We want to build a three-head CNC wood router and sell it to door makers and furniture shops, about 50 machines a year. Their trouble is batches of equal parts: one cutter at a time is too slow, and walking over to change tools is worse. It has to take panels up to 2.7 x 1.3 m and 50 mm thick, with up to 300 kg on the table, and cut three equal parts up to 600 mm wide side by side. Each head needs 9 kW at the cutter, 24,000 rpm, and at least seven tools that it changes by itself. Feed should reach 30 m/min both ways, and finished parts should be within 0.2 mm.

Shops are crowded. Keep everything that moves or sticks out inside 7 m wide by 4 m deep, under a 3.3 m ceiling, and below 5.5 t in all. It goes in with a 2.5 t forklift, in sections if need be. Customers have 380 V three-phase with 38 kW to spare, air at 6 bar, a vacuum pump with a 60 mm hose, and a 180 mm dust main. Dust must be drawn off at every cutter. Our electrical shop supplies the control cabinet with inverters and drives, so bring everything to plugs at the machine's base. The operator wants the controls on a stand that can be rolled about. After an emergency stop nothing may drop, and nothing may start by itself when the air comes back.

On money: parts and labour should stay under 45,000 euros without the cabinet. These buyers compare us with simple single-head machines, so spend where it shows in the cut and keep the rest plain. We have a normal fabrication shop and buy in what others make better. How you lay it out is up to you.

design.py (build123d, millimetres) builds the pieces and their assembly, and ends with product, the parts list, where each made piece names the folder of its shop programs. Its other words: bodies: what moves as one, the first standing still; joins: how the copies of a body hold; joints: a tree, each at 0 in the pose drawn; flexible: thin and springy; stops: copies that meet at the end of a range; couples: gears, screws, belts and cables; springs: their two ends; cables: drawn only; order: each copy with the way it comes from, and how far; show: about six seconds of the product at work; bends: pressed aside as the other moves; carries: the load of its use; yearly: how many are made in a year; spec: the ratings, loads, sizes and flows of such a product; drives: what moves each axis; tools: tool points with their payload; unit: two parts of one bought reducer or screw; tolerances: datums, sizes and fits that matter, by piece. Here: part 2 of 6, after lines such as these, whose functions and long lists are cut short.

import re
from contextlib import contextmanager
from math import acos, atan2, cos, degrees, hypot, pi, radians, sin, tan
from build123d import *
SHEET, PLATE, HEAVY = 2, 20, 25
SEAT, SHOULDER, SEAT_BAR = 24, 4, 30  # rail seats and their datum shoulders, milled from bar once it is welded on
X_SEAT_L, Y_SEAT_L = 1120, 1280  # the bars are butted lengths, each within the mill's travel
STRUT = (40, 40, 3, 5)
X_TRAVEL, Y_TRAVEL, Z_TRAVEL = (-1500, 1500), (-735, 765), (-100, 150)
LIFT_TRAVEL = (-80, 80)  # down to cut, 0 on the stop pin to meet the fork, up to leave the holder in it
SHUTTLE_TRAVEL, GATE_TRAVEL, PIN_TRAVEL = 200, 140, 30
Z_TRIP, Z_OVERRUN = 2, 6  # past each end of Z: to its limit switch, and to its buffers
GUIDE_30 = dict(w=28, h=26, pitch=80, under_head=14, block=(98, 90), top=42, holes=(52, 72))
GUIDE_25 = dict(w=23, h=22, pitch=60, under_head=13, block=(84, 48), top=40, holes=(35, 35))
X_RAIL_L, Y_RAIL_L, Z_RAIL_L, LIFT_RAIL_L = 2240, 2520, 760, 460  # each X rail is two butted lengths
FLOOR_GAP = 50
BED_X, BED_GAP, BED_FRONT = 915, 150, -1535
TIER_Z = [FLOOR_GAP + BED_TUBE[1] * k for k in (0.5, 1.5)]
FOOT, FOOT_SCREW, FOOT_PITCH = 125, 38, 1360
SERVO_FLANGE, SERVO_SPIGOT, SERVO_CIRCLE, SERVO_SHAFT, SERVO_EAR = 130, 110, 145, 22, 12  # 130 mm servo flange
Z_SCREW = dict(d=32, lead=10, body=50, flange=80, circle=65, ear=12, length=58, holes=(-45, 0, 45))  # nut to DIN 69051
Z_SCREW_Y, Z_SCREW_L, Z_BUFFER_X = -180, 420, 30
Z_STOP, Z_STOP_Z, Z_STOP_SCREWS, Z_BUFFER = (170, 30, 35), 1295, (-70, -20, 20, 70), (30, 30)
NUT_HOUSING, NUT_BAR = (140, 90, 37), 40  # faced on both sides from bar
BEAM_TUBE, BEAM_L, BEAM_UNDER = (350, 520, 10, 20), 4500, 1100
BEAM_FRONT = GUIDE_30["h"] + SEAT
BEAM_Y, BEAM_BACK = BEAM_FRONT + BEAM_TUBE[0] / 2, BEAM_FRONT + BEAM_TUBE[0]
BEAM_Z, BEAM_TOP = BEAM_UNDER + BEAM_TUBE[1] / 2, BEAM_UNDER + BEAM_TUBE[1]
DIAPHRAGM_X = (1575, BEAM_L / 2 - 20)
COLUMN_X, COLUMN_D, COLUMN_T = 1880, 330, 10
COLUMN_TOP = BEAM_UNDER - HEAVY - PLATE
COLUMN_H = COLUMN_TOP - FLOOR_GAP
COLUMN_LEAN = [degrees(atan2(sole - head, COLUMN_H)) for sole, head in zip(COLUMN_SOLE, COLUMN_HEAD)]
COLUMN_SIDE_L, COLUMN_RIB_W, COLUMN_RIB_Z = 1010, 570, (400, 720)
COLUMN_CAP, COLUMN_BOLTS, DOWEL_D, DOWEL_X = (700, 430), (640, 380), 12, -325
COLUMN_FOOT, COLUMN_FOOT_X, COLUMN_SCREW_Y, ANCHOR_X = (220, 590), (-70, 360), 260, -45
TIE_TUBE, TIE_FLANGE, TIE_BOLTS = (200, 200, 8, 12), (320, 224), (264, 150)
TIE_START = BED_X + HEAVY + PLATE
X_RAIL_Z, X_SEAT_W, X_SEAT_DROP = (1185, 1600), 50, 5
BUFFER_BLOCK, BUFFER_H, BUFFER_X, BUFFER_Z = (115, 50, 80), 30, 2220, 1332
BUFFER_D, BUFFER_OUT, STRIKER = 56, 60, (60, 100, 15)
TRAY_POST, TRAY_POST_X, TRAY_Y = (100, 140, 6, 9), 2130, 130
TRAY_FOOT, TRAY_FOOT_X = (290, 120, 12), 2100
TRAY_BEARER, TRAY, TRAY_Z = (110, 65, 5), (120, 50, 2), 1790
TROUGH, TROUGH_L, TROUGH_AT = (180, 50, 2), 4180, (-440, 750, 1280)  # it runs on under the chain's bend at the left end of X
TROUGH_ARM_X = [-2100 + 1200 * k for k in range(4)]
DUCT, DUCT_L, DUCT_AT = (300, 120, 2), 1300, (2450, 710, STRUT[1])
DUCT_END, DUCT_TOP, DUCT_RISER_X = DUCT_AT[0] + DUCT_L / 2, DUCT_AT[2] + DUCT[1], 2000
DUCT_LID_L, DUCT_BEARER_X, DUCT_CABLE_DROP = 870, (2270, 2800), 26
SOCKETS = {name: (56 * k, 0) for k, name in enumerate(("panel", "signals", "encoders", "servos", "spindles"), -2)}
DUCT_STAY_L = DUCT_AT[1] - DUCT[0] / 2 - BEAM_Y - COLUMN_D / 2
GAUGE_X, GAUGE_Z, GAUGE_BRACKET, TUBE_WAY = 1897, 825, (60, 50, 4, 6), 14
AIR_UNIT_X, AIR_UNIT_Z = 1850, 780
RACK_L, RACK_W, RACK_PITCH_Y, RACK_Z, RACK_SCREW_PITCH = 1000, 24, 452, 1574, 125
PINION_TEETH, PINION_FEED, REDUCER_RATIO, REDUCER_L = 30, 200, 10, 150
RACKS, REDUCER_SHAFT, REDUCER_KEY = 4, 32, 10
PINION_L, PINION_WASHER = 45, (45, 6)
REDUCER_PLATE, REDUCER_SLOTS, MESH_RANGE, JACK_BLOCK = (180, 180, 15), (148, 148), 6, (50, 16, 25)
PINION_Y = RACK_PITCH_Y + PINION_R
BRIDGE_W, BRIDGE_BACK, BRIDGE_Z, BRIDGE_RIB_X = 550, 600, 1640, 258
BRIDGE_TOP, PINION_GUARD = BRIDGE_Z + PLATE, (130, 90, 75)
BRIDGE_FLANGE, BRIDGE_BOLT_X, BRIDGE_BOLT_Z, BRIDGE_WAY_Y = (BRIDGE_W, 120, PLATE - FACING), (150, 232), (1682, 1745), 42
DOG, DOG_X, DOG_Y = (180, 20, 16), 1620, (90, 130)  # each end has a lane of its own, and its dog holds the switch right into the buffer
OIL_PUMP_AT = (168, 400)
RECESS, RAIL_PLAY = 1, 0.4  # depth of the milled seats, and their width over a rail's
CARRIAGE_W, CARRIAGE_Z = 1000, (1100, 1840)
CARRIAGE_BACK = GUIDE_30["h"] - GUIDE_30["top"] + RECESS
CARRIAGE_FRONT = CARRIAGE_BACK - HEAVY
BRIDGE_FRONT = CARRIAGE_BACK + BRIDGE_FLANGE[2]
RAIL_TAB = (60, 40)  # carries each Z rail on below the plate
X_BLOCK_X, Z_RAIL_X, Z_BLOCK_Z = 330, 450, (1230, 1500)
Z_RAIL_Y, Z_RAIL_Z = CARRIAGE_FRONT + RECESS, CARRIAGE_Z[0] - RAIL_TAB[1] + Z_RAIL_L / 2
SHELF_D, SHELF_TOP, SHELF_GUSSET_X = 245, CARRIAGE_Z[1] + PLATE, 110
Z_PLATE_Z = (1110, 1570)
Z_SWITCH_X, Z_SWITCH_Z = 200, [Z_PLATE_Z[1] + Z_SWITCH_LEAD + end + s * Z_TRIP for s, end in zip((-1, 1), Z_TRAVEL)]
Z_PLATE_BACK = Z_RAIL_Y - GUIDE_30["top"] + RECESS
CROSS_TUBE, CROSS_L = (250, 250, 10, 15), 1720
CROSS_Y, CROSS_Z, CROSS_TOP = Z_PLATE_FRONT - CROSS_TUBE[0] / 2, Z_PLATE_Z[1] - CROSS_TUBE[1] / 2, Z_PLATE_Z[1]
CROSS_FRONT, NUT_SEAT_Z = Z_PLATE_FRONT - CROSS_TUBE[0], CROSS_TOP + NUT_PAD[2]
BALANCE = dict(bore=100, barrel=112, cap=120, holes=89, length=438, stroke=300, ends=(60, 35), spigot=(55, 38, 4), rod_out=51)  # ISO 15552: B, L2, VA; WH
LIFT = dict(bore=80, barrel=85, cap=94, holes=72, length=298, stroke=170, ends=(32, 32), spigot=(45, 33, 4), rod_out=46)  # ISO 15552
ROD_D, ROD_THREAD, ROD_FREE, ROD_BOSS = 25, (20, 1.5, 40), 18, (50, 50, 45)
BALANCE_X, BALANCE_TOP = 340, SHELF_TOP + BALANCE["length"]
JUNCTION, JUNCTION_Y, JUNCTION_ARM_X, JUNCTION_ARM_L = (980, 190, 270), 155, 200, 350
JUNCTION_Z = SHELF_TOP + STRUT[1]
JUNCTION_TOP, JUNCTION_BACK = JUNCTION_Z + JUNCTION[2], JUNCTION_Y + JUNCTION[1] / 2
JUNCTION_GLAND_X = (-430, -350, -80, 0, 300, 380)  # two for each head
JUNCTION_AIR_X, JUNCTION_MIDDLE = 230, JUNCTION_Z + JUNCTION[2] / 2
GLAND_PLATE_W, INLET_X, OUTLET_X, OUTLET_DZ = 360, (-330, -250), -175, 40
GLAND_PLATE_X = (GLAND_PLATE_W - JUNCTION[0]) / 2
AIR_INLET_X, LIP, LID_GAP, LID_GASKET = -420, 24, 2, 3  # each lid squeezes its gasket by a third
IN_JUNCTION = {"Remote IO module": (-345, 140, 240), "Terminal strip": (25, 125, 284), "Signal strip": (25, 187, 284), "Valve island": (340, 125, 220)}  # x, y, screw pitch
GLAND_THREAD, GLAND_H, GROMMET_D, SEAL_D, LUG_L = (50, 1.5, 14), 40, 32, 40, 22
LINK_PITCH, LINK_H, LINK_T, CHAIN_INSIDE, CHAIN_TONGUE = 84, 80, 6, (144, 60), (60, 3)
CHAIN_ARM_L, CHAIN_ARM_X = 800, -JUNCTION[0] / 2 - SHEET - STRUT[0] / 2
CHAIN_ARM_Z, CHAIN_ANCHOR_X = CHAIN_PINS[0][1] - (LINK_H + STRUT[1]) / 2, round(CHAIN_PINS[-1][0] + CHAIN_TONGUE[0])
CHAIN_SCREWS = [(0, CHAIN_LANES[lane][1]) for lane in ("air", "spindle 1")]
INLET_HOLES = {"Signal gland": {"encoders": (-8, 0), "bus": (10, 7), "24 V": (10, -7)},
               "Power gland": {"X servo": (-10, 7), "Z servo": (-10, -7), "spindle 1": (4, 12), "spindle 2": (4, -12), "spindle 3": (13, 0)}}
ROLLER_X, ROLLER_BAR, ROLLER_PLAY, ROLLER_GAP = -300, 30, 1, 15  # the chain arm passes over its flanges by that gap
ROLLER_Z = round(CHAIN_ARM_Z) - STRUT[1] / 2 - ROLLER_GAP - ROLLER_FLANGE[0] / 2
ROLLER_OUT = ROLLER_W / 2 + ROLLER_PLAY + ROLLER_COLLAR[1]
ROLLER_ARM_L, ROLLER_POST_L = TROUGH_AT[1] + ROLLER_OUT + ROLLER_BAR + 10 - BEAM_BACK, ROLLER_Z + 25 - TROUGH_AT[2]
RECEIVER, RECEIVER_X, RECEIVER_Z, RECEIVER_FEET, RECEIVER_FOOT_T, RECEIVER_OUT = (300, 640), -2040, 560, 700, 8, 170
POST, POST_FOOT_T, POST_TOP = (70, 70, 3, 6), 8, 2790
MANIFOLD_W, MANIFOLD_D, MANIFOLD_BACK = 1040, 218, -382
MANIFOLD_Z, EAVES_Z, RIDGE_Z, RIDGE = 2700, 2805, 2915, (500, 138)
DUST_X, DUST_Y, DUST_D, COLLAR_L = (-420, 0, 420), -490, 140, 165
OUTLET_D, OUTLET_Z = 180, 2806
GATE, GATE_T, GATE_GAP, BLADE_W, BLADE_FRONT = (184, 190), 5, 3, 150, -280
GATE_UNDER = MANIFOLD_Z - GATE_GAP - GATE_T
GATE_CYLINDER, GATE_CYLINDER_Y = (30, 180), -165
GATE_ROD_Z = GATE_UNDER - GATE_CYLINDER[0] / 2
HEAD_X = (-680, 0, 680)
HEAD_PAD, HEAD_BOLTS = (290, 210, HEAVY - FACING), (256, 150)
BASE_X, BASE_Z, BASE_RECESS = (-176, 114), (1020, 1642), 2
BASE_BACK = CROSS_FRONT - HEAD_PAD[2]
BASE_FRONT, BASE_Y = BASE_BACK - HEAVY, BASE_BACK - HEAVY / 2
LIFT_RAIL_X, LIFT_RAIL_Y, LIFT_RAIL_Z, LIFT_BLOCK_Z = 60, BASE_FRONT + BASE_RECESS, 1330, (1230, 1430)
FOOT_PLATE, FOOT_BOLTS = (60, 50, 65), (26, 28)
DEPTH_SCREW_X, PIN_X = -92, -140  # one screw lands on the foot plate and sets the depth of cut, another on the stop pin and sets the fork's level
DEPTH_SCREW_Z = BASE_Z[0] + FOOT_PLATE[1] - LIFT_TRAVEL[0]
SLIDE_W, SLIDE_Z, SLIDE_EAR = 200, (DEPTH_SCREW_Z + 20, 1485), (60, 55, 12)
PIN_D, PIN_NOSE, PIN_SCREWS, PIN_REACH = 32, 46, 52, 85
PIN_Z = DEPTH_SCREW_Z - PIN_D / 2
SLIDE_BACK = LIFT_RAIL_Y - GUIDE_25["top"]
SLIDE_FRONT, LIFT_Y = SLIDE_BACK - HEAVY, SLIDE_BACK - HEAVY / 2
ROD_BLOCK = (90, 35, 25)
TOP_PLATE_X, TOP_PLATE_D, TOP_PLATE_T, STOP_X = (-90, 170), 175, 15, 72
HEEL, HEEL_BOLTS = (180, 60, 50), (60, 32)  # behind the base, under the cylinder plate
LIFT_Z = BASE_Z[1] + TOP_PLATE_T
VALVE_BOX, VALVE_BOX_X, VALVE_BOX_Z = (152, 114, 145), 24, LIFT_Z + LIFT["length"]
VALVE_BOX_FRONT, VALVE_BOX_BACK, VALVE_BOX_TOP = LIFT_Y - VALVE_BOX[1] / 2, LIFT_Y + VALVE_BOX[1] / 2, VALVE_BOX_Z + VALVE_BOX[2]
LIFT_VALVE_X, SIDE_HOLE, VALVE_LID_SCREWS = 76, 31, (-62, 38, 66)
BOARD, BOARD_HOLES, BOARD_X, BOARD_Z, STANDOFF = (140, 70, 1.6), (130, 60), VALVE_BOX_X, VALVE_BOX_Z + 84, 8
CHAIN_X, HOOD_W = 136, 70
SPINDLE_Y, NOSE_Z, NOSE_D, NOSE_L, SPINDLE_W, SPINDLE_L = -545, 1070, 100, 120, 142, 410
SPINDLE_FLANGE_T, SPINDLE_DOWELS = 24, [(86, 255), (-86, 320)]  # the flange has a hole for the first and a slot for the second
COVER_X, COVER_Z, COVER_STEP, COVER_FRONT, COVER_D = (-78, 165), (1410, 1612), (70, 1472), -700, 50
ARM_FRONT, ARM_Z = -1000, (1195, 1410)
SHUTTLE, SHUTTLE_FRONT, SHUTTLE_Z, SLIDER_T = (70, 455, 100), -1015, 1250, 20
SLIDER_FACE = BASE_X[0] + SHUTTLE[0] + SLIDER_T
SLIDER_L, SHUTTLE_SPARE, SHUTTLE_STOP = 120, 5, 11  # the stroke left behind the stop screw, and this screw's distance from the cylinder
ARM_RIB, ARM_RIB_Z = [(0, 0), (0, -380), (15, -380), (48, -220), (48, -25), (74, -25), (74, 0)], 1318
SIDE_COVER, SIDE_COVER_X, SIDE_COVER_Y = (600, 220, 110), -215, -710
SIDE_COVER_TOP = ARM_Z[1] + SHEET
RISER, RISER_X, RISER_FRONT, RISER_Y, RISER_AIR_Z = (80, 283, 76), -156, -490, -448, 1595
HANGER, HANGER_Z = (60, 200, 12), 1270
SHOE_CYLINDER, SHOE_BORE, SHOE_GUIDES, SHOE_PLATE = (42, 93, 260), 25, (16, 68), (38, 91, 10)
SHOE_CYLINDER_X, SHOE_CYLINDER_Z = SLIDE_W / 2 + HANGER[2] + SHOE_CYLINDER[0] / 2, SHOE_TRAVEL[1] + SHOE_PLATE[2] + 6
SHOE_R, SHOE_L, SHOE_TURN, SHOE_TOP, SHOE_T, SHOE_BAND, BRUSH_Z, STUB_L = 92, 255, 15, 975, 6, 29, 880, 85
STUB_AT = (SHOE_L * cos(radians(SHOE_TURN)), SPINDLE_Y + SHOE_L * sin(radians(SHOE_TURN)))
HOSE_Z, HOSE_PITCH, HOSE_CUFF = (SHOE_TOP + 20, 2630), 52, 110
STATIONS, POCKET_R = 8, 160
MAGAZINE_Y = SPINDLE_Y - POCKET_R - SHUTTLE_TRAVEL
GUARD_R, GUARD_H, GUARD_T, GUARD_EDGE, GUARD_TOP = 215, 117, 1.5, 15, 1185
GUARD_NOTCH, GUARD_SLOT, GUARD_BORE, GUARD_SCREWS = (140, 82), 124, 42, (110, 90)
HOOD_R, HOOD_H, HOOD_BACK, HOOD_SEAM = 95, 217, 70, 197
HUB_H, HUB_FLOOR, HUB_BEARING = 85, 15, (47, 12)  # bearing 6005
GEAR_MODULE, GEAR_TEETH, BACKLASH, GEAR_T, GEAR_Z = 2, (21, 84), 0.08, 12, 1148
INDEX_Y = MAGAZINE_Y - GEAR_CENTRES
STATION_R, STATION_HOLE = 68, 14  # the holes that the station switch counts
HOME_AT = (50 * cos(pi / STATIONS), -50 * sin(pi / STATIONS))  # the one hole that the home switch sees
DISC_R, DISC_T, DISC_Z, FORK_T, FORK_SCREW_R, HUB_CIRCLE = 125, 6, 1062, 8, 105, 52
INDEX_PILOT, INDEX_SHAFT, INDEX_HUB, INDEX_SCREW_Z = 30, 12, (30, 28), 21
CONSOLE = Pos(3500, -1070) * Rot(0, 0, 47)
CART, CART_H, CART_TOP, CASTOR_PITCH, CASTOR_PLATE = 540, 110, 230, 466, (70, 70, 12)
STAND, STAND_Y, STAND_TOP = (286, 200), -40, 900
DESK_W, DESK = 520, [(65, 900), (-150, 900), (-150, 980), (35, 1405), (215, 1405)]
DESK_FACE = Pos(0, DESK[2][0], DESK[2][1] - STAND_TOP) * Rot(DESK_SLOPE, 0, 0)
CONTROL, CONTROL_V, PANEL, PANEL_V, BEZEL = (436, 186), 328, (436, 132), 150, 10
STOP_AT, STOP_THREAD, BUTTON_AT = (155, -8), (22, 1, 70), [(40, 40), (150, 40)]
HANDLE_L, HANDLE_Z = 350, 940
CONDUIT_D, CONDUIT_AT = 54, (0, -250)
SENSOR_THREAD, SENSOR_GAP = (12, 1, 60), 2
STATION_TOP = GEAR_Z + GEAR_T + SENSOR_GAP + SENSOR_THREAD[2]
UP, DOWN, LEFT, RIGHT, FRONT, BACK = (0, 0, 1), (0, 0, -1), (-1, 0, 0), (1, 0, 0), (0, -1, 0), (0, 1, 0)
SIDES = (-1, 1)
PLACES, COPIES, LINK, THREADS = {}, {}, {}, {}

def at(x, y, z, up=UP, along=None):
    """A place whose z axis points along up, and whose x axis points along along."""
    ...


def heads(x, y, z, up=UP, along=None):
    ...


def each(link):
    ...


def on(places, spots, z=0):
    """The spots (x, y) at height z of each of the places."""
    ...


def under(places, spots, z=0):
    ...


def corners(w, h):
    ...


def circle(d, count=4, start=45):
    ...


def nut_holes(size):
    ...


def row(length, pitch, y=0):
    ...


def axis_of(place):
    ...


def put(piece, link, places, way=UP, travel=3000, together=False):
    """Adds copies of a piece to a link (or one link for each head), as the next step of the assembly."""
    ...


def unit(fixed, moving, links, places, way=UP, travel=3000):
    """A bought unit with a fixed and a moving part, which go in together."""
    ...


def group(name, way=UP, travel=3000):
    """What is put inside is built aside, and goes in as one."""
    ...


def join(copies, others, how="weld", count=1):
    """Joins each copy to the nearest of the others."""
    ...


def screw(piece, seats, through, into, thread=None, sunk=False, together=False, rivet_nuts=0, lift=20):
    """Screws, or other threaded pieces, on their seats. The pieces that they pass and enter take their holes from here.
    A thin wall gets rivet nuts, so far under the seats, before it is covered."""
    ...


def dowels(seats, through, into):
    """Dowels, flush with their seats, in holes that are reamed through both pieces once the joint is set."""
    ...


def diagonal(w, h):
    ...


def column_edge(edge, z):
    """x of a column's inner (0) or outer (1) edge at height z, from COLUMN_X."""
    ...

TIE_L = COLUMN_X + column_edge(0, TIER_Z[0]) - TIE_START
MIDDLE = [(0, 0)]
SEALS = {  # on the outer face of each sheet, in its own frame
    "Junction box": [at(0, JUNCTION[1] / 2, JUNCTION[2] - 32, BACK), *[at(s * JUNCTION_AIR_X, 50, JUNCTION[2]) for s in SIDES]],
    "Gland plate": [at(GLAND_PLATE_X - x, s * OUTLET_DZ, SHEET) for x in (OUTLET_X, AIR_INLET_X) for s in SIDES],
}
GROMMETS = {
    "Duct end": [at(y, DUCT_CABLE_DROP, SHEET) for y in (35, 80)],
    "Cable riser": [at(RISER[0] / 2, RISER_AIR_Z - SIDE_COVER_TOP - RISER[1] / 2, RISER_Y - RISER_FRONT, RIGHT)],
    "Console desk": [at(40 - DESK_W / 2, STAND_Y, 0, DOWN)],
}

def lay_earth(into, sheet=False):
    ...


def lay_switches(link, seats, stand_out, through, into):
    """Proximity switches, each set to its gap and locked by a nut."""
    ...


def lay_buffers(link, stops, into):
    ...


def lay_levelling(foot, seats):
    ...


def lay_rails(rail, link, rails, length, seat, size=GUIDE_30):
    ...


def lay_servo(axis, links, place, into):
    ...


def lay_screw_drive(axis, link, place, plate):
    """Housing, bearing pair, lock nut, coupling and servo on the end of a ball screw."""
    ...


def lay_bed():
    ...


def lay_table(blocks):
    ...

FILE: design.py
def lay_gantry():
    columns = [at(s * COLUMN_X, BEAM_Y, 0, UP, (s, 0, 0)) for s in SIDES]
    middle = FLOOR_GAP + COLUMN_H / 2
    for s, column in zip(SIDES, columns):
        with group(f"{'left' if s < 0 else 'right'} column", (s, 0, 0)):
            faces = put("Column face", "frame", [column * at(0, COLUMN_D / 2, FLOOR_GAP, FRONT)])
            join(put("Column rib", "frame", [column * at((column_edge(0, z) + column_edge(1, z)) / 2, 0, z) for z in COLUMN_RIB_Z], (0, -s, 0)), faces)
            walls = put("Column side", "frame", [column * Pos(column_edge(k, middle), 0, middle) * Rot(0, turn - COLUMN_LEAN[k], 0) for k, turn in enumerate((90, -90))], (0, -s, 0))
            faces += put("Column face" if s < 0 else "Gauge column face", "frame", [column * at(0, COLUMN_T - COLUMN_D / 2, FLOOR_GAP, FRONT)], (0, -s, 0))
            join(walls, faces, count=2)
            join(put("Column cap", "frame", on([column], MIDDLE, COLUMN_TOP)), faces, count=2)
            feet = [column * at(x, 0, FLOOR_GAP - HEAVY, UP, (i, 0, 0)) for i, x in zip(SIDES, COLUMN_FOOT_X)]
            join(put("Column foot", "frame", feet, DOWN), faces, count=2)
            tie = join(put("Column tie", "frame", [at(s * (TIE_START + TIE_L / 2), BEAM_Y, TIER_Z[0], (0, -s, 0), (s, 0, 0))], (-s, 0, 0)), walls)
            flange = [at(s * (BED_X + HEAVY), BEAM_Y, TIER_Z[0], (s, 0, 0))]
            join(put("Tie flange", "frame", flange, (-s, 0, 0)), tie)
            lay_levelling("Column foot", on(feet, [(FOOT_SCREW, i * COLUMN_SCREW_Y) for i in SIDES]))
        screw("Cap screw M16x40", on(flange, corners(*TIE_BOLTS), PLATE), ["Tie flange"], "Tie pad")
    with group("beam"):
        beam = put("Beam", "frame", [at(0, BEAM_Y, BEAM_Z)])
        for s in SIDES:
            for x in DIAPHRAGM_X:
                join(put("Beam diaphragm", "frame", [at(s * x, BEAM_Y, BEAM_Z, (s, 0, 0))], (s, 0, 0)), beam)
        join(put("Beam pad", "frame", on(columns, MIDDLE, BEAM_UNDER - HEAVY), DOWN), beam)
        seats = [at(0, BEAM_FRONT, z, FRONT) for z in X_RAIL_Z]
        for k in (-1.5, -0.5, 0.5, 1.5):
            join(put("X rail seat", "frame", on(seats, [(k * X_SEAT_L, -X_SEAT_DROP)]), FRONT), beam)
            join(put("Rack seat", "frame", [at(k * RACK_L, BEAM_BACK + X_SEAT_W / 2, RACK_Z - SEAT)], BACK), beam)
        arms = join(put("Trough arm", "frame", [at(x, BEAM_BACK, TROUGH_AT[2], RIGHT) for x in TROUGH_ARM_X], BACK), beam)
        arm = join(put("Roller arm", "frame", [at(ROLLER_X, BEAM_BACK + ROLLER_ARM_L / 2, TROUGH_AT[2] - ROLLER_BAR, UP, BACK)], BACK), beam)
        join(put("Roller post", "frame", [at(ROLLER_X, TROUGH_AT[1] + ROLLER_OUT, TROUGH_AT[2] + ROLLER_POST_L / 2, BACK, UP)]), arm)
        join(arms + arm, put("Chain trough", "frame", [at(*TROUGH_AT)]))
    join(put("Beam dowel", "frame", on(columns, [(DOWEL_X, 0)], COLUMN_TOP), DOWN, 100), "Beam pad", "press")
    screw("Cap screw M20x45", under(columns, corners(*COLUMN_BOLTS), COLUMN_TOP), ["Column cap"], "Beam pad")
    blocks = on(seats, [(s * X_BLOCK_X, 0) for s in SIDES], SEAT)
    lay_rails("X rail", "frame", on(seats, [(s * X_RAIL_L / 2, 0) for s in SIDES], SEAT), X_RAIL_L, "X rail seat")
    put("Guide block 30", "carriage", blocks, LEFT)
    rack = [at(RACK_L * (k - (RACKS - 1) / 2), RACK_PITCH_Y, RACK_Z) for k in range(RACKS)]
    for length in rack:
        put("Rack", "frame", [length])
    screw("Cap screw M6x25", on(rack, row(RACK_L, RACK_SCREW_PITCH, -14), 16), ["Rack"], "Rack seat", sunk=True)
    # The shoulder lines each rack up, and one dowel in its middle keeps the tooth pitch across the joints; the seat is reamed through the rack's own pin hole.
    dowels(on(rack, [(0, -13)], RACK_W), ["Rack"], "Rack seat")
    dogs = [at(s * DOG_X, y, BEAM_TOP) for s, y in zip(SIDES, DOG_Y)]
    put("Switch dog", "frame", dogs)
    screw("Cap screw M6x20", on(dogs, [(s * DOG[0] / 3, 0) for s in SIDES], DOG[2] - 7), ["Switch dog"], "Beam", sunk=True)
    lay_buffers("frame", [at(s * BUFFER_X, BEAM_FRONT, BUFFER_Z, FRONT, (0, 0, s)) for s in SIDES], "Beam")
    return blocks


def lay_carriage(blocks):
    with group("carriage", FRONT):
        plate = put("Carriage plate", "carriage", [at(0, CARRIAGE_BACK, sum(CARRIAGE_Z) / 2, FRONT)])
        shelf = join(put("Carriage shelf", "carriage", [at(0, Z_SCREW_Y, CARRIAGE_Z[1])]), plate)
        join(put("Shelf gusset", "carriage", [at(s * SHELF_GUSSET_X - PLATE / 2, CARRIAGE_FRONT, CARRIAGE_Z[1], RIGHT) for s in SIDES], FRONT), plate + shelf, count=2)
        join(put("Junction box arm", "carriage", [at(s * JUNCTION_ARM_X, JUNCTION_BACK - JUNCTION_ARM_L / 2, SHELF_TOP + STRUT[1] / 2, UP, BACK) for s in SIDES]), shelf)
        stop = [at(0, CARRIAGE_FRONT, Z_STOP_Z + Z_TRAVEL[0] - Z_OVERRUN - Z_BUFFER[1] - Z_STOP[1], FRONT)]
        put("Z stop block", "carriage", stop, FRONT)
        screw("Cap screw M10x40", under(stop, [(x, 0) for x in Z_STOP_SCREWS], -HEAVY), ["Carriage plate"], "Z stop block")
        screw("Z buffer", [stop[0] * at(s * 45, Z_STOP[1] / 2, (CARRIAGE_FRONT - Z_PLATE_BACK) / 2, BACK) for s in SIDES], [], "Z stop block", (8, 1.25, 12))
    screw("Cap screw M10x35", on(blocks, corners(*GUIDE_30["holes"]), GUIDE_30["top"] + HEAVY - RECESS), ["Carriage plate"], "Guide block 30")
    for s in SIDES:
        put("Striker plate", "carriage", [at(s * CARRIAGE_W / 2, BEAM_FRONT - BUFFER_OUT, BUFFER_Z, (s, 0, 0))], (s, 0, 0), 300)
        screw("Cap screw M8x30", [at(s * (CARRIAGE_W / 2 + STRIKER[2]), CARRIAGE_BACK - HEAVY / 2, BUFFER_Z + i * 38, (s, 0, 0)) for i in SIDES], ["Striker plate"], "Carriage plate")
    with group("motor bridge", BACK):  # screwed on, so that the mill reaches the carriage's seats after welding
        bridge = put("Motor bridge", "carriage", [at(0, PINION_Y, BRIDGE_Z)])
        root = join(put("Bridge flange", "carriage", [at(0, BRIDGE_FRONT, BRIDGE_Z + BRIDGE_FLANGE[1] / 2, FRONT)], FRONT), bridge)
        join(put("Bridge rib", "carriage", [at(s * BRIDGE_RIB_X - COLUMN_T / 2, BRIDGE_FRONT, BRIDGE_TOP, RIGHT) for s in SIDES]), root + bridge, count=2)
        edge = PINION_Y + REDUCER_PLATE[1] / 2
        join(put("Jack block", "carriage", [at(0, edge + 5 + JACK_BLOCK[1] / 2, BRIDGE_Z - JACK_BLOCK[2])], DOWN), bridge)
        # The reducer's plate slides in slots under the bridge; the jack screw sets the pinion's backlash.
        sole = BRIDGE_Z - REDUCER_PLATE[2]
        carrier = put("Reducer plate", "carriage", [at(0, PINION_Y, sole)], DOWN)
        join(put("Pinion guard", "carriage", [at(0, PINION_Y + 22, sole - PINION_GUARD[2])], DOWN), carrier)
        screw("Cap screw M10x35", on([at(0, PINION_Y, BRIDGE_TOP)], corners(*REDUCER_SLOTS)), [], "Reducer plate")
        put("Lock nut M12", "carriage", [at(0, edge + 5 + JACK_BLOCK[1], BRIDGE_Z - 12, BACK)], BACK)
        screw("Stop screw M12x35", [at(0, edge + 35, BRIDGE_Z - 12, BACK)], [], "Jack block")
    screw("Cap screw M10x40", [at(s * x, CARRIAGE_FRONT, z, FRONT) for s in SIDES for x in BRIDGE_BOLT_X for z in BRIDGE_BOLT_Z], ["Carriage plate"], "Bridge flange")
    reducer = [at(0, PINION_Y, BRIDGE_Z)]
    with group("X reducer"):
        unit("Reducer case", "Reducer output", ("carriage", "X pinion"), reducer)
        put("Reducer input", "X rotor", reducer, together=True)
        put("Pinion", "X pinion", [at(0, PINION_Y, RACK_Z)], DOWN)
        washer = [at(0, PINION_Y, RACK_Z + 1, DOWN)]
        put("Pinion washer", "X pinion", washer, DOWN)
        screw("Cap screw M12x30", on(washer, MIDDLE, PINION_WASHER[1]), ["Pinion washer"], "Reducer output")
    screw("Cap screw M8x25", on(reducer, circle(SERVO_CIRCLE, start=0), SERVO_EAR), ["Reducer case"], "Reducer plate")
    join("Reducer input", lay_servo("X", ("carriage", "X rotor"), reducer[0] * Pos(0, 0, REDUCER_L), "Reducer case"), "clamp")
    pump = [at(*OIL_PUMP_AT, BRIDGE_TOP)]
    put("Oil pump", "carriage", pump)
    screw("Cap screw M6x16", on(pump, [(0, s * 68) for s in SIDES], 4), ["Oil pump"], "Motor bridge")
    tail = BEAM_TOP + DOG[2] + SENSOR_GAP + SENSOR_THREAD[2]
    lay_switches("carriage", [at(s * 22, y, tail) for s, y in zip(SIDES, DOG_Y)], tail - BRIDGE_TOP, [], "Motor bridge")
    face = Z_PLATE_BACK + SENSOR_GAP
    lay_switches("carriage", [at(Z_SWITCH_X, face, z, FRONT) for z in Z_SWITCH_Z], CARRIAGE_FRONT - face, [], "Carriage plate")
    lay_buffers("carriage", [at(Z_BUFFER_X, CARRIAGE_FRONT, Z_PLATE_Z[1] + Z_TRAVEL[1] + Z_OVERRUN + BUFFER_H + BUFFER_BLOCK[1] / 2, FRONT, LEFT)], "Carriage plate")

    blocks = [at(s * Z_RAIL_X, Z_RAIL_Y, z, FRONT, UP) for s in SIDES for z in Z_BLOCK_Z]
    lay_rails("Z rail", "carriage", [at(s * Z_RAIL_X, Z_RAIL_Y, Z_RAIL_Z, FRONT, UP) for s in SIDES], Z_RAIL_L, "Carriage plate")
    for k in (1, 0):
        put("Guide block 30", "Z slide", blocks[k::2], [(0, 0, CARRIAGE_Z[0] - RAIL_TAB[1] - Z_BLOCK_Z[k] - 60), (0, -2000, 0)])
    rods = [at(s * BALANCE_X, Z_SCREW_Y, CROSS_TOP) for s in SIDES]
    with group("Z slide", FRONT):
        plate = put("Z plate", "Z slide", [at(0, Z_PLATE_BACK, sum(Z_PLATE_Z) / 2, FRONT)])
        cross = join(put("Cross beam", "Z slide", [at(0, CROSS_Y, CROSS_Z)], FRONT), plate)
        for s in SIDES:
            join(put("Cross beam end", "Z slide", [at(s * (CROSS_L / 2 - 12), CROSS_Y, CROSS_Z, (s, 0, 0))], (s, 0, 0)), cross)
        join(put("Head pad", "Z slide", heads(sum(BASE_X) / 2, CROSS_FRONT, CROSS_Z, FRONT), FRONT), cross)
        join(put("Rod boss", "Z slide", rods), cross)
        join(put("Nut pad", "Z slide", [at(0, Z_SCREW_Y, CROSS_TOP)]), cross)
        stop = [at(0, Z_PLATE_BACK, Z_STOP_Z, BACK, LEFT)]
        put("Z stop block", "Z slide", stop, BACK)
        screw("Cap screw M10x40", under(stop, [(x, 0) for x in Z_STOP_SCREWS], -HEAVY), ["Z plate"], "Z stop block")
    screw("Cap screw M10x35", on(blocks, corners(*GUIDE_30["holes"]), GUIDE_30["top"] + HEAVY - RECESS), ["Z plate"], "Guide block 30")
    housing, drive = [at(0, Z_SCREW_Y, NUT_SEAT_Z)], at(0, Z_SCREW_Y, SHELF_TOP)
    put("Nut housing", "Z slide", housing, FRONT)
    screw("Cap screw M10x50", on(housing, corners(114, 60), NUT_HOUSING[2]), ["Nut housing"], "Nut pad")
    put("Z ball screw", "Z screw", [drive])
    put("Z ball nut", "Z slide", on(housing, MIDDLE, NUT_HOUSING[2]), together=True)
    screw("Cap screw M8x25", on(housing, nut_holes(Z_SCREW), NUT_HOUSING[2] + Z_SCREW["ear"]), ["Z ball nut"], "Nut housing")
    lay_screw_drive("Z", "carriage", drive, "Carriage shelf")
    cylinders = [at(s * BALANCE_X, Z_SCREW_Y, SHELF_TOP) for s in SIDES]
    put("Thin nut M20x1.5", "Z slide", on(rods, MIDDLE, ROD_BOSS[2]), FRONT)
    unit("Balance cylinder", "Balance cylinder barrel", ("carriage", "carriage"), cylinders)
    screw("Balance rod", on(rods, MIDDLE, ROD_BOSS[2] + ROD_FREE), [], "Rod boss", ROD_THREAD, together=True)
    screw("Cap screw M10x35", under(cylinders, corners(BALANCE["holes"], BALANCE["holes"]), -PLATE), ["Carriage shelf"], "Balance cylinder")


def lay_glands(link, seats, wall, way_out, piece="Conduit gland"):
    """Glands through a sheet, each with its nut behind."""
    put("Gland nut", link, under(seats, MIDDLE, -SHEET), [tuple(-30 * v + 0.0 for v in axis_of(seats[0])), *way_out])
    screw(piece, seats, [wall], "Gland nut", GLAND_THREAD)

def lay_heads():
    for k, x in enumerate(HEAD_X):
        foot, heel, pin = [at(x + DEPTH_SCREW_X, BASE_FRONT, BASE_Z[0] + FOOT_PLATE[1] / 2, FRONT)], [at(x, BASE_BACK, BASE_Z[1] - HEEL[1] / 2, BACK)], [at(x + PIN_X, BASE_BACK, PIN_Z, FRONT)]
        with group(f"head base {k + 1}", FRONT):
            put("Head base", "Z slide", [at(x, BASE_BACK, BASE_Z[0], FRONT)])
            put("Foot plate", "Z slide", foot, FRONT)
            screw("Cap screw M10x40", under(foot, corners(*FOOT_BOLTS), -HEAVY), ["Head base"], "Foot plate")
            put("Heel block", "Z slide", heel, BACK)
            screw("Cap screw M10x35", under(heel, corners(*HEEL_BOLTS), 11 - HEAVY), ["Head base"], "Heel block", sunk=True)
            unit("Stopper cylinder", "Stop pin", ("Z slide", each("stop pin")[k]), pin, BACK)
            screw("Cap screw M8x40", on(pin, corners(PIN_SCREWS, PIN_SCREWS), HEAVY), ["Head base"], "Stopper cylinder")
    pads = heads(sum(BASE_X) / 2, BASE_FRONT, CROSS_Z, FRONT)
    screw("Cap screw M10x35", on(pads, corners(*HEAD_BOLTS), -11), ["Head base"], "Head pad", sunk=True)
    dowels(on(pads, diagonal(HEAD_BOLTS[0], -60)), ["Head base"], "Head pad")
    rails = on(heads(0, LIFT_RAIL_Y, LIFT_RAIL_Z, FRONT, UP), [(0, s * LIFT_RAIL_X) for s in SIDES])
    blocks = on(rails, [(z - LIFT_RAIL_Z, 0) for z in LIFT_BLOCK_Z])
    lay_rails("Lift rail", "Z slide", rails, LIFT_RAIL_L, "Head base", GUIDE_25)
    put("Guide block 25", each("lift"), blocks)
    for link, x in zip(each("lift"), HEAD_X):
        sole = [at(x + stop, LIFT_Y, SLIDE_Z[0], DOWN) for stop in (DEPTH_SCREW_X, PIN_X)]
        with group(f"slide of {link}", FRONT):
            put("Head slide", link, [at(x, SLIDE_BACK, SLIDE_Z[0], FRONT)])
            put("Lock nut M12", link, sole, DOWN, 40)
            screw("Stop screw M12x35", on(sole, MIDDLE, SLIDE_Z[0] - DEPTH_SCREW_Z - 7.5), [], "Head slide")
    screw("Cap screw M6x25", on(blocks, corners(*GUIDE_25["holes"]), GUIDE_25["top"] + 18), ["Head slide"], "Guide block 25", sunk=True)
    rod_blocks = heads(0, LIFT_Y, SLIDE_Z[1])
    put("Rod block", each("lift"), rod_blocks, FRONT)
    screw("Cap screw M8x40", on(rod_blocks, [(s * 31, 0) for s in SIDES], ROD_BLOCK[2]), ["Rod block"], "Head slide")
    cylinders = heads(0, LIFT_Y, LIFT_Z)
    put("Cylinder plate", "Z slide", on(cylinders, MIDDLE, -TOP_PLATE_T))
    screw("Cap screw M8x30", on(heads(0, BASE_Y, LIFT_Z), diagonal(160, 0) + diagonal(110, 0)), ["Cylinder plate"], "Head base")
    screw("Cap screw M8x30", on(heads(0, BASE_BACK + HEEL[2] - 14, LIFT_Z), diagonal(140, 0)), ["Cylinder plate"], "Heel block")
    put("Thin nut M20x1.5", each("lift"), on(rod_blocks, MIDDLE, ROD_BLOCK[2]), FRONT)
    unit("Lift cylinder", "Lift cylinder barrel", ("Z slide", "Z slide"), cylinders)
    screw("Lift rod", on(rod_blocks, MIDDLE, ROD_BLOCK[2] + ROD_FREE), [], "Rod block", ROD_THREAD, together=True)
    screw("Cap screw M10x30", under(cylinders, corners(LIFT["holes"], LIFT["holes"]), -TOP_PLATE_T), ["Cylinder plate"], "Lift cylinder")
    put("Lock nut M12", "Z slide", heads(STOP_X, LIFT_Y, LIFT_Z))
    screw("Stop screw M12x120", heads(STOP_X, LIFT_Y, SLIDE_Z[1] + LIFT_TRAVEL[1] + 120), [], "Cylinder plate")

    noses = heads(0, SPINDLE_Y, NOSE_Z)
    shafts = unit("Spindle motor", "Spindle shaft", (each("lift"), each("spindle")), noses, FRONT)[1]
    flanges = heads(0, SLIDE_FRONT - SPINDLE_FLANGE_T, NOSE_Z, FRONT)
    screw("Cap screw M8x40", on(flanges, [(s * 86, z) for s in SIDES for z in (205, 300, 398)]), ["Spindle motor"], "Head slide")
    dowels(on(flanges, SPINDLE_DOWELS), ["Spindle motor"], "Head slide")
    holders = join(put("Tool holder", each("spindle"), noses, DOWN, 120), shafts, "clamp")
    join(put("Router bit", each("spindle"), noses, DOWN, 80), holders, "clamp")
    covers = heads(0, COVER_FRONT, COVER_Z[0], FRONT)
    for link, cover in zip(each("lift"), covers):
        with group(f"cover of {link}", FRONT):
            put("Spindle cover", link, [cover * Rot(0, 180, 0)])
            put("Release valve", link, under([cover], [(130, 130)], -SHEET), BACK)
            screw("Button screw M5x10", on([cover], [(130 + s * 18, 130) for s in SIDES]), ["Spindle cover"], "Release valve")
    screw("Button screw M5x10", on(covers, [(-58, 32), (54, 32), (54, 188)]), ["Spindle cover"], "Spindle motor")

    for lift, link, x in zip(each("lift"), each("shoe"), HEAD_X):
        shoe, hanger = at(x, SPINDLE_Y, SHOE_TOP - SHOE_T), [at(x + SLIDE_W / 2, LIFT_Y, HANGER_Z, RIGHT)]
        halves = [shoe * Rot(0, 0, SHOE_TURN) * Pos(SHOE_L / 2, 0, -SHOE_BAND) * Rot(0, 0, turn) for turn in (0, 180)]
        put("Shoe hanger", lift, hanger, RIGHT, 100)
        screw("Cap screw M6x20", on(hanger, diagonal(0, 160) + diagonal(0, 60), HANGER[2] - 6.5), ["Shoe hanger"], "Head slide", sunk=True)
        with group(f"dust {link}", [(20, 0, 0), (0, 0, -30), (0, -2500, 0)]):  # passes under the tool
            lid = put("Shoe lid", link, [shoe])
            for half in halves:
                join(put("Shoe band", link, [half], DOWN), lid)
            join(put("Shoe stub", link, [at(x + STUB_AT[0], STUB_AT[1], SHOE_TOP)]), lid)
            join(*unit("Brush", "Bristles", (link, link), halves[:1], DOWN), "crimp")
            screw("Button screw M4x8", [half * at(SHOE_L / 3, -SHOE_R, 12, FRONT) for half in halves], ["Shoe band"], "Brush")
            cylinder = [at(x + SHOE_CYLINDER_X, LIFT_Y, SHOE_TOP)]
            unit("Shoe cylinder", "Shoe rod", (lift, link), cylinder)
            screw("Cap screw M6x16", under(cylinder, corners(24, 36), -SHOE_T), ["Shoe lid"], "Shoe rod")
        screw("Cap screw M5x50", on(hanger, corners(38, 120), HANGER[2] + SHOE_CYLINDER[0]), ["Shoe cylinder"], "Shoe hanger")

    chains = heads(CHAIN_X, LIFT_Y, LIFT_Z)
    put("Head drag chain", "Z slide", chains)
    screw("Button screw M5x10", on(chains, [(s * 16, -34) for s in SIDES], 3), ["Head drag chain"], "Cylinder plate")
    boxes = heads(0, LIFT_Y, VALVE_BOX_Z)
    for k, x in enumerate(head + VALVE_BOX_X for head in HEAD_X):
        with group(f"valve box {k + 1}"):
            shell = put("Valve box", "Z slide", [at(x, LIFT_Y, VALVE_BOX_Z)])
            sides = [at(x + s * VALVE_BOX[0] / 2, LIFT_Y, VALVE_BOX_Z + VALVE_BOX[2] / 2, (s, 0, 0)) for s in SIDES]
            walls = [join(put("Valve box side", "Z slide", [side], axis_of(side)), shell) for side in sides]
            join(put("Chain hood", "Z slide", [at(x + VALVE_BOX[0] / 2 + SHEET + HOOD_W, LIFT_Y, VALVE_BOX_Z, LEFT, FRONT)], RIGHT), walls[1])
            for s, side, wall in zip(SIDES, sides, walls):
                join(put("Cable seal", "Z slide", on([side], [(0, SIDE_HOLE)], SHEET), [(20 * s, 0, 0), (0, 200, 0)]), wall, "snap")
    screw("Cap screw M10x16", on(boxes, corners(LIFT["holes"], LIFT["holes"]), SHEET), ["Valve box"], "Lift cylinder", lift=55)
    lay_earth("Valve box", sheet=True)
    walls = heads(BOARD_X, VALVE_BOX_BACK, BOARD_Z, FRONT)
    join(put("Standoff", "Z slide", on(walls, corners(*BOARD_HOLES)), BACK, 30), "Valve box", "press")
    put("Valve board", "Z slide", on(walls, MIDDLE, STANDOFF), FRONT)
    screw("Cap screw M3x6", on(walls, corners(*BOARD_HOLES), STANDOFF + BOARD[2]), ["Valve board"], "Standoff")
    lay_glands("Z slide", on(boxes, MIDDLE, VALVE_BOX[2]), "Valve box", [(0, -1500, 0)])
    put("Lift valve", "Z slide", on(boxes, [(LIFT_VALVE_X, 0)], SHEET), [(0, -10, 0), (0, 0, 30), (0, -1500, 0)])
    screw("Button screw M4x8", under(boxes, [(LIFT_VALVE_X, s * 22) for s in SIDES]), ["Valve box"], "Lift valve")
    mouths = heads(VALVE_BOX_X, VALVE_BOX_FRONT, VALVE_BOX_Z + VALVE_BOX[2] / 2, FRONT)
    put("Valve box gasket", "Z slide", mouths, FRONT)
    put("Valve box lid", "Z slide", on(mouths, MIDDLE, LID_GAP), FRONT)
    screw("Button screw M4x12", on(mouths, [(x, s * (VALVE_BOX[2] / 2 - 14)) for x in VALVE_LID_SCREWS for s in SIDES], LID_GAP + SHEET),
          ["Valve box lid", "Valve box gasket"], "Valve box", rivet_nuts=LID_GAP + SHEET)


def lay_magazines():
    for k, x in enumerate(HEAD_X):
        shuttle, index, disc = (each(link)[k] for link in ("shuttle", "index", "magazine"))
        hub, motor = [at(x, MAGAZINE_Y, GUARD_TOP)], [at(x, INDEX_Y, GUARD_TOP + HUB_FLOOR)]
        with group(f"magazine {k + 1}", FRONT):
            put("Magazine arm", "Z slide", [at(x + BASE_X[0] - PLATE, BASE_BACK, ARM_Z[0], RIGHT)])
            put("Arm rib", "Z slide", [at(x + BASE_X[0], BASE_FRONT, ARM_RIB_Z)], RIGHT)
            screw("Cap screw M8x40", [at(x + BASE_X[0] - PLATE, BASE_FRONT - y, ARM_RIB_Z + PLATE / 2, LEFT) for y in (30, 110, 190, 270)], ["Magazine arm"], "Arm rib")
            unit("Shuttle cylinder", "Shuttle slider", ("Z slide", shuttle), [at(x + BASE_X[0], MAGAZINE_Y, SHUTTLE_Z)], RIGHT)
            screw("Cap screw M8x30", on([at(x + BASE_X[0] - PLATE, SHUTTLE_FRONT + SHUTTLE[1] / 2, SHUTTLE_Z, LEFT)], corners(360, 70)), ["Magazine arm"], "Shuttle cylinder")
            stop_x = x + BASE_X[0] + SHUTTLE[0] + SHUTTLE_STOP
            put("Lock nut M12", "Z slide", [at(stop_x, SHUTTLE_FRONT + SHUTTLE[1], SHUTTLE_Z, BACK)], BACK, 40)
            screw("Stop screw M12x100", [at(stop_x, MAGAZINE_Y + SLIDER_L / 2 + SHUTTLE_TRAVEL + 100, SHUTTLE_Z, BACK)], [], "Shuttle cylinder")
            put("Magazine housing", shuttle, hub, RIGHT)
            screw("Cap screw M8x30", on([at(x + SLIDER_FACE + 16, MAGAZINE_Y, GUARD_TOP + 52, RIGHT)], corners(92, 36)), ["Magazine housing"], "Shuttle slider")
            unit("Magazine bearing outer ring", "Magazine bearing inner ring", (shuttle, disc), hub, DOWN)
            put("Bearing spacer", disc, on(hub, MIDDLE, HUB_BEARING[1]))
            unit("Magazine bearing outer ring", "Magazine bearing inner ring", (shuttle, disc), on(hub, MIDDLE, HUB_H - HUB_BEARING[1]))
            unit("Index motor", "Index motor shaft", (shuttle, index), motor)
            screw("Cap screw M5x55", on(motor, circle(94), 45), ["Index motor"], "Magazine housing")
            put("Magazine guard", shuttle, under(hub, MIDDLE, -GUARD_T), DOWN)
            screw("Button screw M5x10", under(hub, corners(*GUARD_SCREWS), -GUARD_T), ["Magazine guard"], "Magazine housing")
            lay_switches(shuttle, on([at(x, MAGAZINE_Y, STATION_TOP)], [(STATION_R, 0), HOME_AT]), STATION_TOP - GUARD_TOP - HUB_FLOOR, ["Magazine guard"], "Magazine housing")
            put("Index pinion", index, [at(x, INDEX_Y, GEAR_Z, UP, FRONT)], DOWN)
            screw("Set screw M6x10", [at(x, INDEX_Y + INDEX_HUB[0] / 2, GEAR_Z + INDEX_SCREW_Z, BACK)], [], "Index pinion")
            with group(f"magazine shaft {k + 1}", DOWN):
                wheel = [at(x, MAGAZINE_Y, GEAR_Z)]
                put("Magazine shaft", disc, [at(x, MAGAZINE_Y, DISC_Z)])
                put("Magazine gear", disc, wheel)
                screw("Cap screw M6x25", on(wheel, circle(HUB_CIRCLE), GEAR_T), ["Magazine gear"], "Magazine shaft")
            put("Shaft nut KM5", disc, on(hub, MIDDLE, HUB_H))
            carrier = at(x, MAGAZINE_Y, DISC_Z)
            put("Magazine disc", disc, [carrier], DOWN)
            screw("Cap screw M6x16", under([carrier], circle(HUB_CIRCLE)), ["Magazine disc"], "Magazine shaft")
            forks = [carrier * Rot(0, 0, 360 * n / STATIONS) * Pos(POCKET_R, 0, -FORK_T) for n in range(STATIONS)]
            put("Tool fork", disc, forks, DOWN)
            screw("Cap screw M6x16", under(forks, [(FORK_SCREW_R - POCKET_R - 3, s * 14) for s in SIDES]), ["Tool fork"], "Magazine disc")
            with group(f"magazine hood {k + 1}"):
                join(put("Hood wall", shuttle, hub), put("Hood roof", shuttle, on(hub, MIDDLE, HOOD_SEAM)))
            screw("Button screw M5x10", [at(x + HOOD_R, MAGAZINE_Y + y, GUARD_TOP + HUB_FLOOR / 2, RIGHT) for y in (-95, -25, 25)], ["Hood wall"], "Magazine housing")
        root = [at(x + BASE_X[0] - PLATE, BASE_Y, sum(ARM_Z) / 2, LEFT, UP)]
        screw("Cap screw M10x40", on(root, [(44 * n, 0) for n in range(-2, 3)]), ["Magazine arm"], "Head base")
        dowels(on(root, [(-66, 0), (22, 0)]), ["Magazine arm"], "Head base")
        screw("Cap screw M8x40", [at(x + BASE_X[0] + ARM_RIB[-1][0] - 8, BASE_FRONT + ARM_RIB[-2][1], ARM_RIB_Z + PLATE / 2, FRONT)], ["Arm rib"], "Head base")
    for k, x in enumerate(HEAD_X):
        with group(f"side cover {k + 1}", [(0, 0, 20), (0, -30, 0), (0, 0, 1500)]):
            cover = put("Side cover", "Z slide", [at(x + SIDE_COVER_X, SIDE_COVER_Y, SIDE_COVER_TOP - SIDE_COVER[1] / 2, RIGHT)])
            join(put("Cable riser", "Z slide", [at(x + RISER_X, RISER_FRONT, SIDE_COVER_TOP + RISER[1] / 2, BACK, LEFT)]), cover)
            join(put("Grommet", "Z slide", [at(x + RISER_X, RISER_Y, SIDE_COVER_TOP)], [(0, 0, 20), (0, 200, 0)]), cover, "snap")
    screw("Button screw M5x10", on(heads(BASE_X[0] - PLATE / 2, SIDE_COVER_Y, SIDE_COVER_TOP), [(0, y) for y in (-240, 150)]), ["Side cover"], "Magazine arm")
    lay_glands("Z slide", heads(RISER_X, RISER_Y, SIDE_COVER_TOP + RISER[1]), "Cable riser", [(0, 100, 0), (0, 0, 1500)])


def lay_manifold():
    feet = [at(s * BALANCE_X, Z_SCREW_Y, BALANCE_TOP) for s in SIDES]
    with group("manifold"):
        pan = put("Manifold pan", "carriage", [at(0, MANIFOLD_BACK - MANIFOLD_D / 2, MANIFOLD_Z)])
        back = join(put("Manifold back", "carriage", [at(0, MANIFOLD_BACK + SHEET, MANIFOLD_Z, FRONT)], BACK), pan)
        join(put("Manifold roof", "carriage", [at(0, MANIFOLD_BACK, RIDGE_Z, DOWN)]), pan + back, count=2)
        join(put("Manifold outlet", "carriage", [at(0, MANIFOLD_BACK + SHEET, OUTLET_Z, BACK)], BACK), back)
        arms = join(put("Manifold arm", "carriage", [at(s * BALANCE_X, (MANIFOLD_BACK + SHEET + Z_SCREW_Y) / 2, POST_TOP - POST[0] / 2, LEFT, BACK) for s in SIDES], BACK), back)
        posts = join(put("Manifold post", "carriage", [at(s * BALANCE_X, Z_SCREW_Y, (BALANCE_TOP + POST_FOOT_T + POST_TOP - POST[0] / 2) / 2, RIGHT, UP) for s in SIDES], BACK), arms)
        join(put("Post foot", "carriage", feet, DOWN), posts)
        gates = [at(x, DUST_Y, GATE_UNDER) for x in DUST_X]
        put("Gate spacer", "carriage", on(gates, MIDDLE, GATE_T), DOWN)
        plates = put("Gate plate", "carriage", gates, DOWN)
        join(put("Port collar", "carriage", under(gates, MIDDLE), DOWN), plates)
        screw("Button screw M5x16", under(gates, corners(GATE[0] - 16, GATE[1] - 40)), ["Gate plate", "Gate spacer"], "Manifold pan", rivet_nuts=GATE_T + GATE_GAP)
        cylinders = [at(x, DUST_Y + GATE_CYLINDER_Y, GATE_ROD_Z, FRONT) for x in DUST_X]
        unit("Gate cylinder", "Gate rod", ("carriage", each("gate")), cylinders, DOWN)
        screw("Cap screw M4x35", under(gates, [(s * 10, GATE_CYLINDER_Y + s * 83) for s in SIDES], -GATE_CYLINDER[0]), ["Gate cylinder"], "Gate plate")
        put("Gate blade", each("gate"), under(gates, MIDDLE, GATE_T + (GATE_GAP + SHEET) / 2), FRONT)
        screw("Button screw M5x10", [at(x, DUST_Y + BLADE_FRONT, GATE_ROD_Z, FRONT) for x in DUST_X], ["Gate blade"], "Gate rod")
    screw("Cap screw M10x20", on(feet, corners(BALANCE["holes"], BALANCE["holes"]), POST_FOOT_T), ["Post foot"], "Balance cylinder")
    lay_earth("Manifold back", sheet=True)
    for x, hose in zip(HEAD_X, ("Left dust hose", "Middle dust hose", "Right dust hose")):
        put(hose, "carriage", [at(x + STUB_AT[0], STUB_AT[1], HOSE_Z[0])], FRONT)


def lay_services():
    for s in SIDES:
        foot = [at(s * TRAY_FOOT_X, TRAY_Y, BEAM_TOP, UP, (s, 0, 0))]
        base = BEAM_TOP + TRAY_FOOT[2]
        with group(f"{'left' if s < 0 else 'right'} tray post"):
            sole = put("Tray foot", "frame", foot)
            post = join(put("Tray post", "frame", [at(s * TRAY_POST_X, TRAY_Y, (base + TRAY_Z - TRAY_BEARER[2]) / 2, (s, 0, 0), UP)]), sole)
            join(put("Tray gusset", "frame", [at(s * (TRAY_POST_X - TRAY_POST[1] / 2), TRAY_Y - s * COLUMN_T / 2, base, (0, s, 0), (-s, 0, 0))]), sole + post, count=2)
        screw("Cap screw M10x25", on(foot, [(-100, -36), (-100, 36), (125, 0)], TRAY_FOOT[2]), ["Tray foot"], "Beam")
    with group("cable tray", LEFT, BEAM_L + 500):
        bearer = put("Tray bearer", "frame", [at(0, TRAY_Y, TRAY_Z, DOWN)])
        join(put("Cable tray", "frame", [at(0, TRAY_Y, TRAY_Z)]), bearer)
    faces = [at(s * (TRAY_POST_X + 25), TRAY_Y + i * TRAY_BEARER[0] / 2, TRAY_Z - 39, (0, i, 0)) for s in SIDES for i in SIDES]
    screw("Button screw M6x16", on(faces, corners(54, 28)), ["Tray bearer"], "Tray post")

    box = [at(0, JUNCTION_Y, JUNCTION_Z, UP, LEFT)]
    with group("junction box"):
        shell = put("Junction box", "carriage", box)
        for s in SIDES:
            join(put("Junction box end", "carriage", [at(s * JUNCTION[0] / 2, JUNCTION_Y, JUNCTION_Z + JUNCTION[2] / 2, (s, 0, 0))], (s, 0, 0)), shell)
        join(put("Gland plate", "carriage", [at(GLAND_PLATE_X, JUNCTION_BACK, JUNCTION_MIDDLE, BACK, LEFT)], BACK), shell)
        for x, wall, aside in ((GLAND_PLATE_W - JUNCTION[0] / 2, "Gland plate", LIP), ((JUNCTION[0] - LIP) / 2, "Junction box end", -LIP)):  # each lip is welded along its length
            join(put("Lid lip", "carriage", [at(x, JUNCTION_BACK, JUNCTION_MIDDLE, FRONT)], [(aside, 0, 0), (0, 100, 0)]), wall)
        join(put("Chain arm", "carriage", [at(CHAIN_ARM_X, JUNCTION_Y - 100 + CHAIN_ARM_L / 2, CHAIN_ARM_Z, UP, BACK)], LEFT), "Junction box end")
    screw("Button screw M6x12", on(box, corners(2 * JUNCTION_ARM_X, 120), SHEET), ["Junction box"], "Junction box arm", rivet_nuts=SHEET)
    for piece, (x, y, pitch) in IN_JUNCTION.items():
        floor = [at(x, y, JUNCTION_Z + SHEET)]
        put(piece, "carriage", floor, [(0, 0, 110), (GLAND_PLATE_W / 2 - x, 0, 0), (0, 320 - y, 0), (0, 0, 1500)])
        screw("Button screw M5x12", on(floor, diagonal(pitch, 0), 3), [piece], "Junction box", rivet_nuts=3)
    for row_x, aside in ((JUNCTION_GLAND_X[:2], 400), (JUNCTION_GLAND_X[2:], 10)):
        lay_glands("carriage", [at(x, JUNCTION_Y - 50, JUNCTION_TOP) for x in row_x], "Junction box", [(aside, 0, 0), (0, 1500, 0)])
    for piece, x in zip(INLET_HOLES, INLET_X):
        lay_glands("carriage", [at(x, JUNCTION_BACK + SHEET, JUNCTION_MIDDLE, BACK)], "Gland plate", [(500, 0, 0), (0, 1500, 0)], piece)
    lid = [at(GLAND_PLATE_W / 2, JUNCTION_BACK, JUNCTION_MIDDLE, BACK, LEFT)]
    put("Junction box gasket", "carriage", lid, BACK, 50)
    put("Junction box lid", "carriage", on(lid, MIDDLE, LID_GAP), [(0, 20, 0), (0, 0, 1500)])
    screw("Button screw M5x12", on(lid, [(140 * k, s * (JUNCTION[2] / 2 - 14)) for k in range(-2, 3) for s in SIDES], LID_GAP + SHEET),
          ["Junction box lid", "Junction box gasket"], "Junction box", rivet_nuts=LID_GAP + SHEET)
    roller = [at(ROLLER_X, TROUGH_AT[1], ROLLER_Z, BACK)]
    unit("Support roller axle", "Support roller", ("frame", "support roller"), roller)
    screw("Cap screw M10x50", on(roller, MIDDLE, ROLLER_OUT + ROLLER_BAR), ["Roller post"], "Support roller axle")
    ends = {"Chain trough": at(CHAIN_ANCHOR_X, TROUGH_AT[1], TROUGH_AT[2] + TROUGH[2]), "Chain arm": at(CHAIN_ARM_X, TROUGH_AT[1], CHAIN_ARM_Z + STRUT[1] / 2)}
    put("X drag chain", "frame", [at(0, TROUGH_AT[1], 0, FRONT)], [(0, 0, 60), (0, 1500, 0)])
    for into, end in ends.items():
        put("Chain clamp", LINK[f"{into}-1"], on([end], MIDDLE, CHAIN_TONGUE[1]), [(0, 0, 90), (0, 1500, 0)])
        screw("Cap screw M6x20", on([end], CHAIN_SCREWS, CHAIN_TONGUE[1] + 6), ["Chain clamp", "X drag chain"], into, rivet_nuts=CHAIN_TONGUE[1] + 6, lift=80)

    front, back = BEAM_Y - COLUMN_D / 2, BEAM_Y + COLUMN_D / 2
    bracket = [at(GAUGE_X, front - GAUGE_BRACKET[0] / 2, GAUGE_Z)]
    join(put("Gauge bracket", "frame", bracket, FRONT), "Gauge column face")
    join(put("Tube bush", "frame", [at(GAUGE_X, front - GAUGE_BRACKET[2], GAUGE_Z - 8, FRONT)], [(0, -20, 0), (200, 0, 0)]), "Gauge bracket", "press")
    put("Thin nut M20x1.5", "frame", under(bracket, MIDDLE, GAUGE_BRACKET[1] / 2 - GAUGE_BRACKET[2]), RIGHT, 200)
    screw("Vacuum gauge", on(bracket, MIDDLE, GAUGE_BRACKET[1] / 2), [], "Gauge bracket", (20, 1.5, 14))
    put("Gauge face", "frame", on(bracket, MIDDLE, GAUGE_BRACKET[1] / 2), together=True)
    pad = [at(AIR_UNIT_X, back, AIR_UNIT_Z, BACK, LEFT)]
    join(put("Air unit pad", "frame", pad, BACK), "Column face")
    put("Air service unit", "frame", on(pad, MIDDLE, COLUMN_T), BACK)
    screw("Button screw M6x12", on(pad, [(s * 85, 0) for s in SIDES], COLUMN_T + 3), ["Air service unit"], "Air unit pad")
    tank = [at(RECEIVER_X, back, RECEIVER_Z, BACK, LEFT)]
    join(put("Air unit pad", "frame", on(tank, diagonal(0, RECEIVER_FEET)), BACK), "Column face")
    put("Air receiver", "frame", on(tank, MIDDLE, COLUMN_T), BACK)
    screw("Cap screw M6x16", on(tank, corners(120, RECEIVER_FEET), COLUMN_T + RECEIVER_FOOT_T), ["Air receiver"], "Air unit pad")
    stays = join(put("Duct stay", "frame", [at(x, back + DUCT_STAY_L / 2, DUCT_TOP - 40, UP, BACK) for x in (1900, 2150)], BACK), "Column face")
    duct = put("Floor duct", "frame", [at(*DUCT_AT)], BACK)
    join(stays, duct)
    join(put("Duct bearer", "frame", [at(DUCT_AT[0] + s * 550, DUCT_AT[1], STRUT[1] / 2, UP, BACK) for s in SIDES], BACK), duct)
    bearers = [at(x, DUCT_AT[1], DUCT_TOP - STRUT[1] / 2, UP, BACK) for x in DUCT_BEARER_X]
    join(put("Duct bearer", "frame", bearers, travel=300), duct)
    join(put("Duct end", "frame", [at(DUCT_END - DUCT_L, DUCT_AT[1], DUCT_AT[2] + DUCT[1] / 2, LEFT)], LEFT, 300), duct)
    end = [at(DUCT_END, DUCT_AT[1], DUCT_AT[2] + DUCT[1] / 2, RIGHT)]
    join(put("Connector plate", "frame", end, RIGHT), duct)
    for piece, names in (("Base connector", ("spindles", "servos")), ("Signal connector", ("encoders", "signals", "panel"))):
        sockets = [socket * Rot(0, 0, 90) for socket in on(end, [SOCKETS[name] for name in names], SHEET)]
        put(piece, "frame", sockets, RIGHT)
        screw("Cap screw M4x12", on(sockets, corners(103, 32), 4), [piece], "Connector plate", rivet_nuts=4)
    put("Duct lid", "frame", [at(DUCT_END - DUCT_LID_L / 2, DUCT_AT[1], DUCT_TOP)], BACK)
    screw("Button screw M6x12", on(bearers, [(s * 110, 0) for s in SIDES], STRUT[1] / 2 + SHEET), ["Duct lid"], "Duct bearer", rivet_nuts=SHEET)

def lay_console():
    def way(direction):
        return axis_of(CONSOLE * at(0, 0, 0, direction))

    with group("console"):
        cart = put("Console base", "console", [CONSOLE * at(0, 0, CART_TOP, DOWN)])
        castors = corners(CASTOR_PITCH, CASTOR_PITCH)
        join(put("Castor plate", "console", on([CONSOLE], castors, CART_TOP - CART_H), DOWN), cart)
        middle = (CART_TOP + STAND_TOP) / 2
        stand = join(put("Console stand", "console", [CONSOLE * at(0, STAND_Y - STAND[1] / 2, middle, BACK, LEFT)]), cart)
        join(put("Stand back", "console", [CONSOLE * at(0, STAND_Y + STAND[1] / 2 + SHEET, middle, FRONT)]), stand + cart, count=2)
        origin = CONSOLE * Pos(0, 0, STAND_TOP)
        desk = join(put("Console desk", "console", [origin]), stand)
        for s, x in zip(SIDES, (-DESK_W / 2 - SHEET, DESK_W / 2)):
            join(put("Desk side", "console", [origin * at(x, 0, 0, RIGHT)], way((s, 0, 0))), desk)
        handle = [CONSOLE * at(0, DESK[1][0], HANDLE_Z, FRONT)]
        put("Console handle", "console", handle, way(FRONT))
        screw("Button screw M6x12", under(handle, [(s * HANDLE_L / 2, 0) for s in SIDES], -SHEET), ["Console desk"], "Console handle")
        (y0, z0), (y1, z1) = DESK[0], DESK[-1]
        join(put("Desk back", "console", [CONSOLE * Pos(0, (y0 + y1) / 2, (z0 + z1) / 2) * Rot(degrees(atan2(z1 - z0, y1 - y0)), 0, 0)], way(BACK)), "Desk side", count=2)
        face = [origin * DESK_FACE]
        out = axis_of(face[0])
        for piece, keys, size, v in (("CNC control", "Control keypad", CONTROL, CONTROL_V), ("Machine panel", "Panel keypad", PANEL, PANEL_V)):
            join(*unit(piece, keys, ("console", "console"), on(face, [(0, v)]), out), "glue")
            if piece == "CNC control":
                for part in ("Control screen", "Soft keys"):
                    put(part, "console", on(face, [(0, v)]), together=True)
            screw("Cap screw M4x12", on(on(face, [(0, v)]), corners(size[0] - 14, size[1] - 14), 5), [piece], "Console desk", sunk=True, rivet_nuts=5)
        screw("Emergency stop button", on(face, [(STOP_AT[0], PANEL_V + STOP_AT[1])], BEZEL), [], "Machine panel", STOP_THREAD)
        for piece, spot in zip(("Start button", "Off button"), BUTTON_AT):
            join(put(piece, "console", on(face, [spot]), out), desk, "snap")
        join(put("Handwheel", "console", [CONSOLE * at(-DESK_W / 2 - SHEET, -50, 1005, LEFT, FRONT)], way(LEFT)), "Desk side", "magnet")
        stems = under([CONSOLE], castors, CART_TOP - CART_H)
        screw("Castor fork", stems, [], "Castor plate", (12, 1.75, 20))
        put("Castor wheel", "console", stems, together=True)


def lay_earthing():
    for into in ("Air unit pad", "Motor bridge", "Cross beam"):
        lay_earth(into)
    for into in ("Gland plate", "Junction box lid"):
        lay_earth(into, sheet=True)


def lay_grommets():
    join(put("Cable bush", "Z slide", heads(CHAIN_X, LIFT_Y, BASE_Z[1], DOWN), DOWN, 25), "Cylinder plate", "press")
    mouth = on(PLACES["Stand back"], [CONDUIT_AT], 0)[0] * Rot(180, 0, 0)
    join(put("Conduit grommet", LINK["Stand back-1"], [mouth], axis_of(mouth), 20), "Stand back", "snap")
    for piece, sheets in (("Cable seal", SEALS), ("Grommet", GROMMETS)):
        for sheet, places in sheets.items():
            for place in places:
                seats = [copy * place for copy in PLACES[sheet]]
                join(put(piece, LINK[f"{sheet}-1"], seats, axis_of(seats[0]), 20), sheet, "snap")


lay_table(lay_bed())
lay_carriage(lay_gantry())
lay_services()
lay_earthing()
lay_heads()
lay_magazines()
lay_manifold()
lay_console()
lay_grommets()
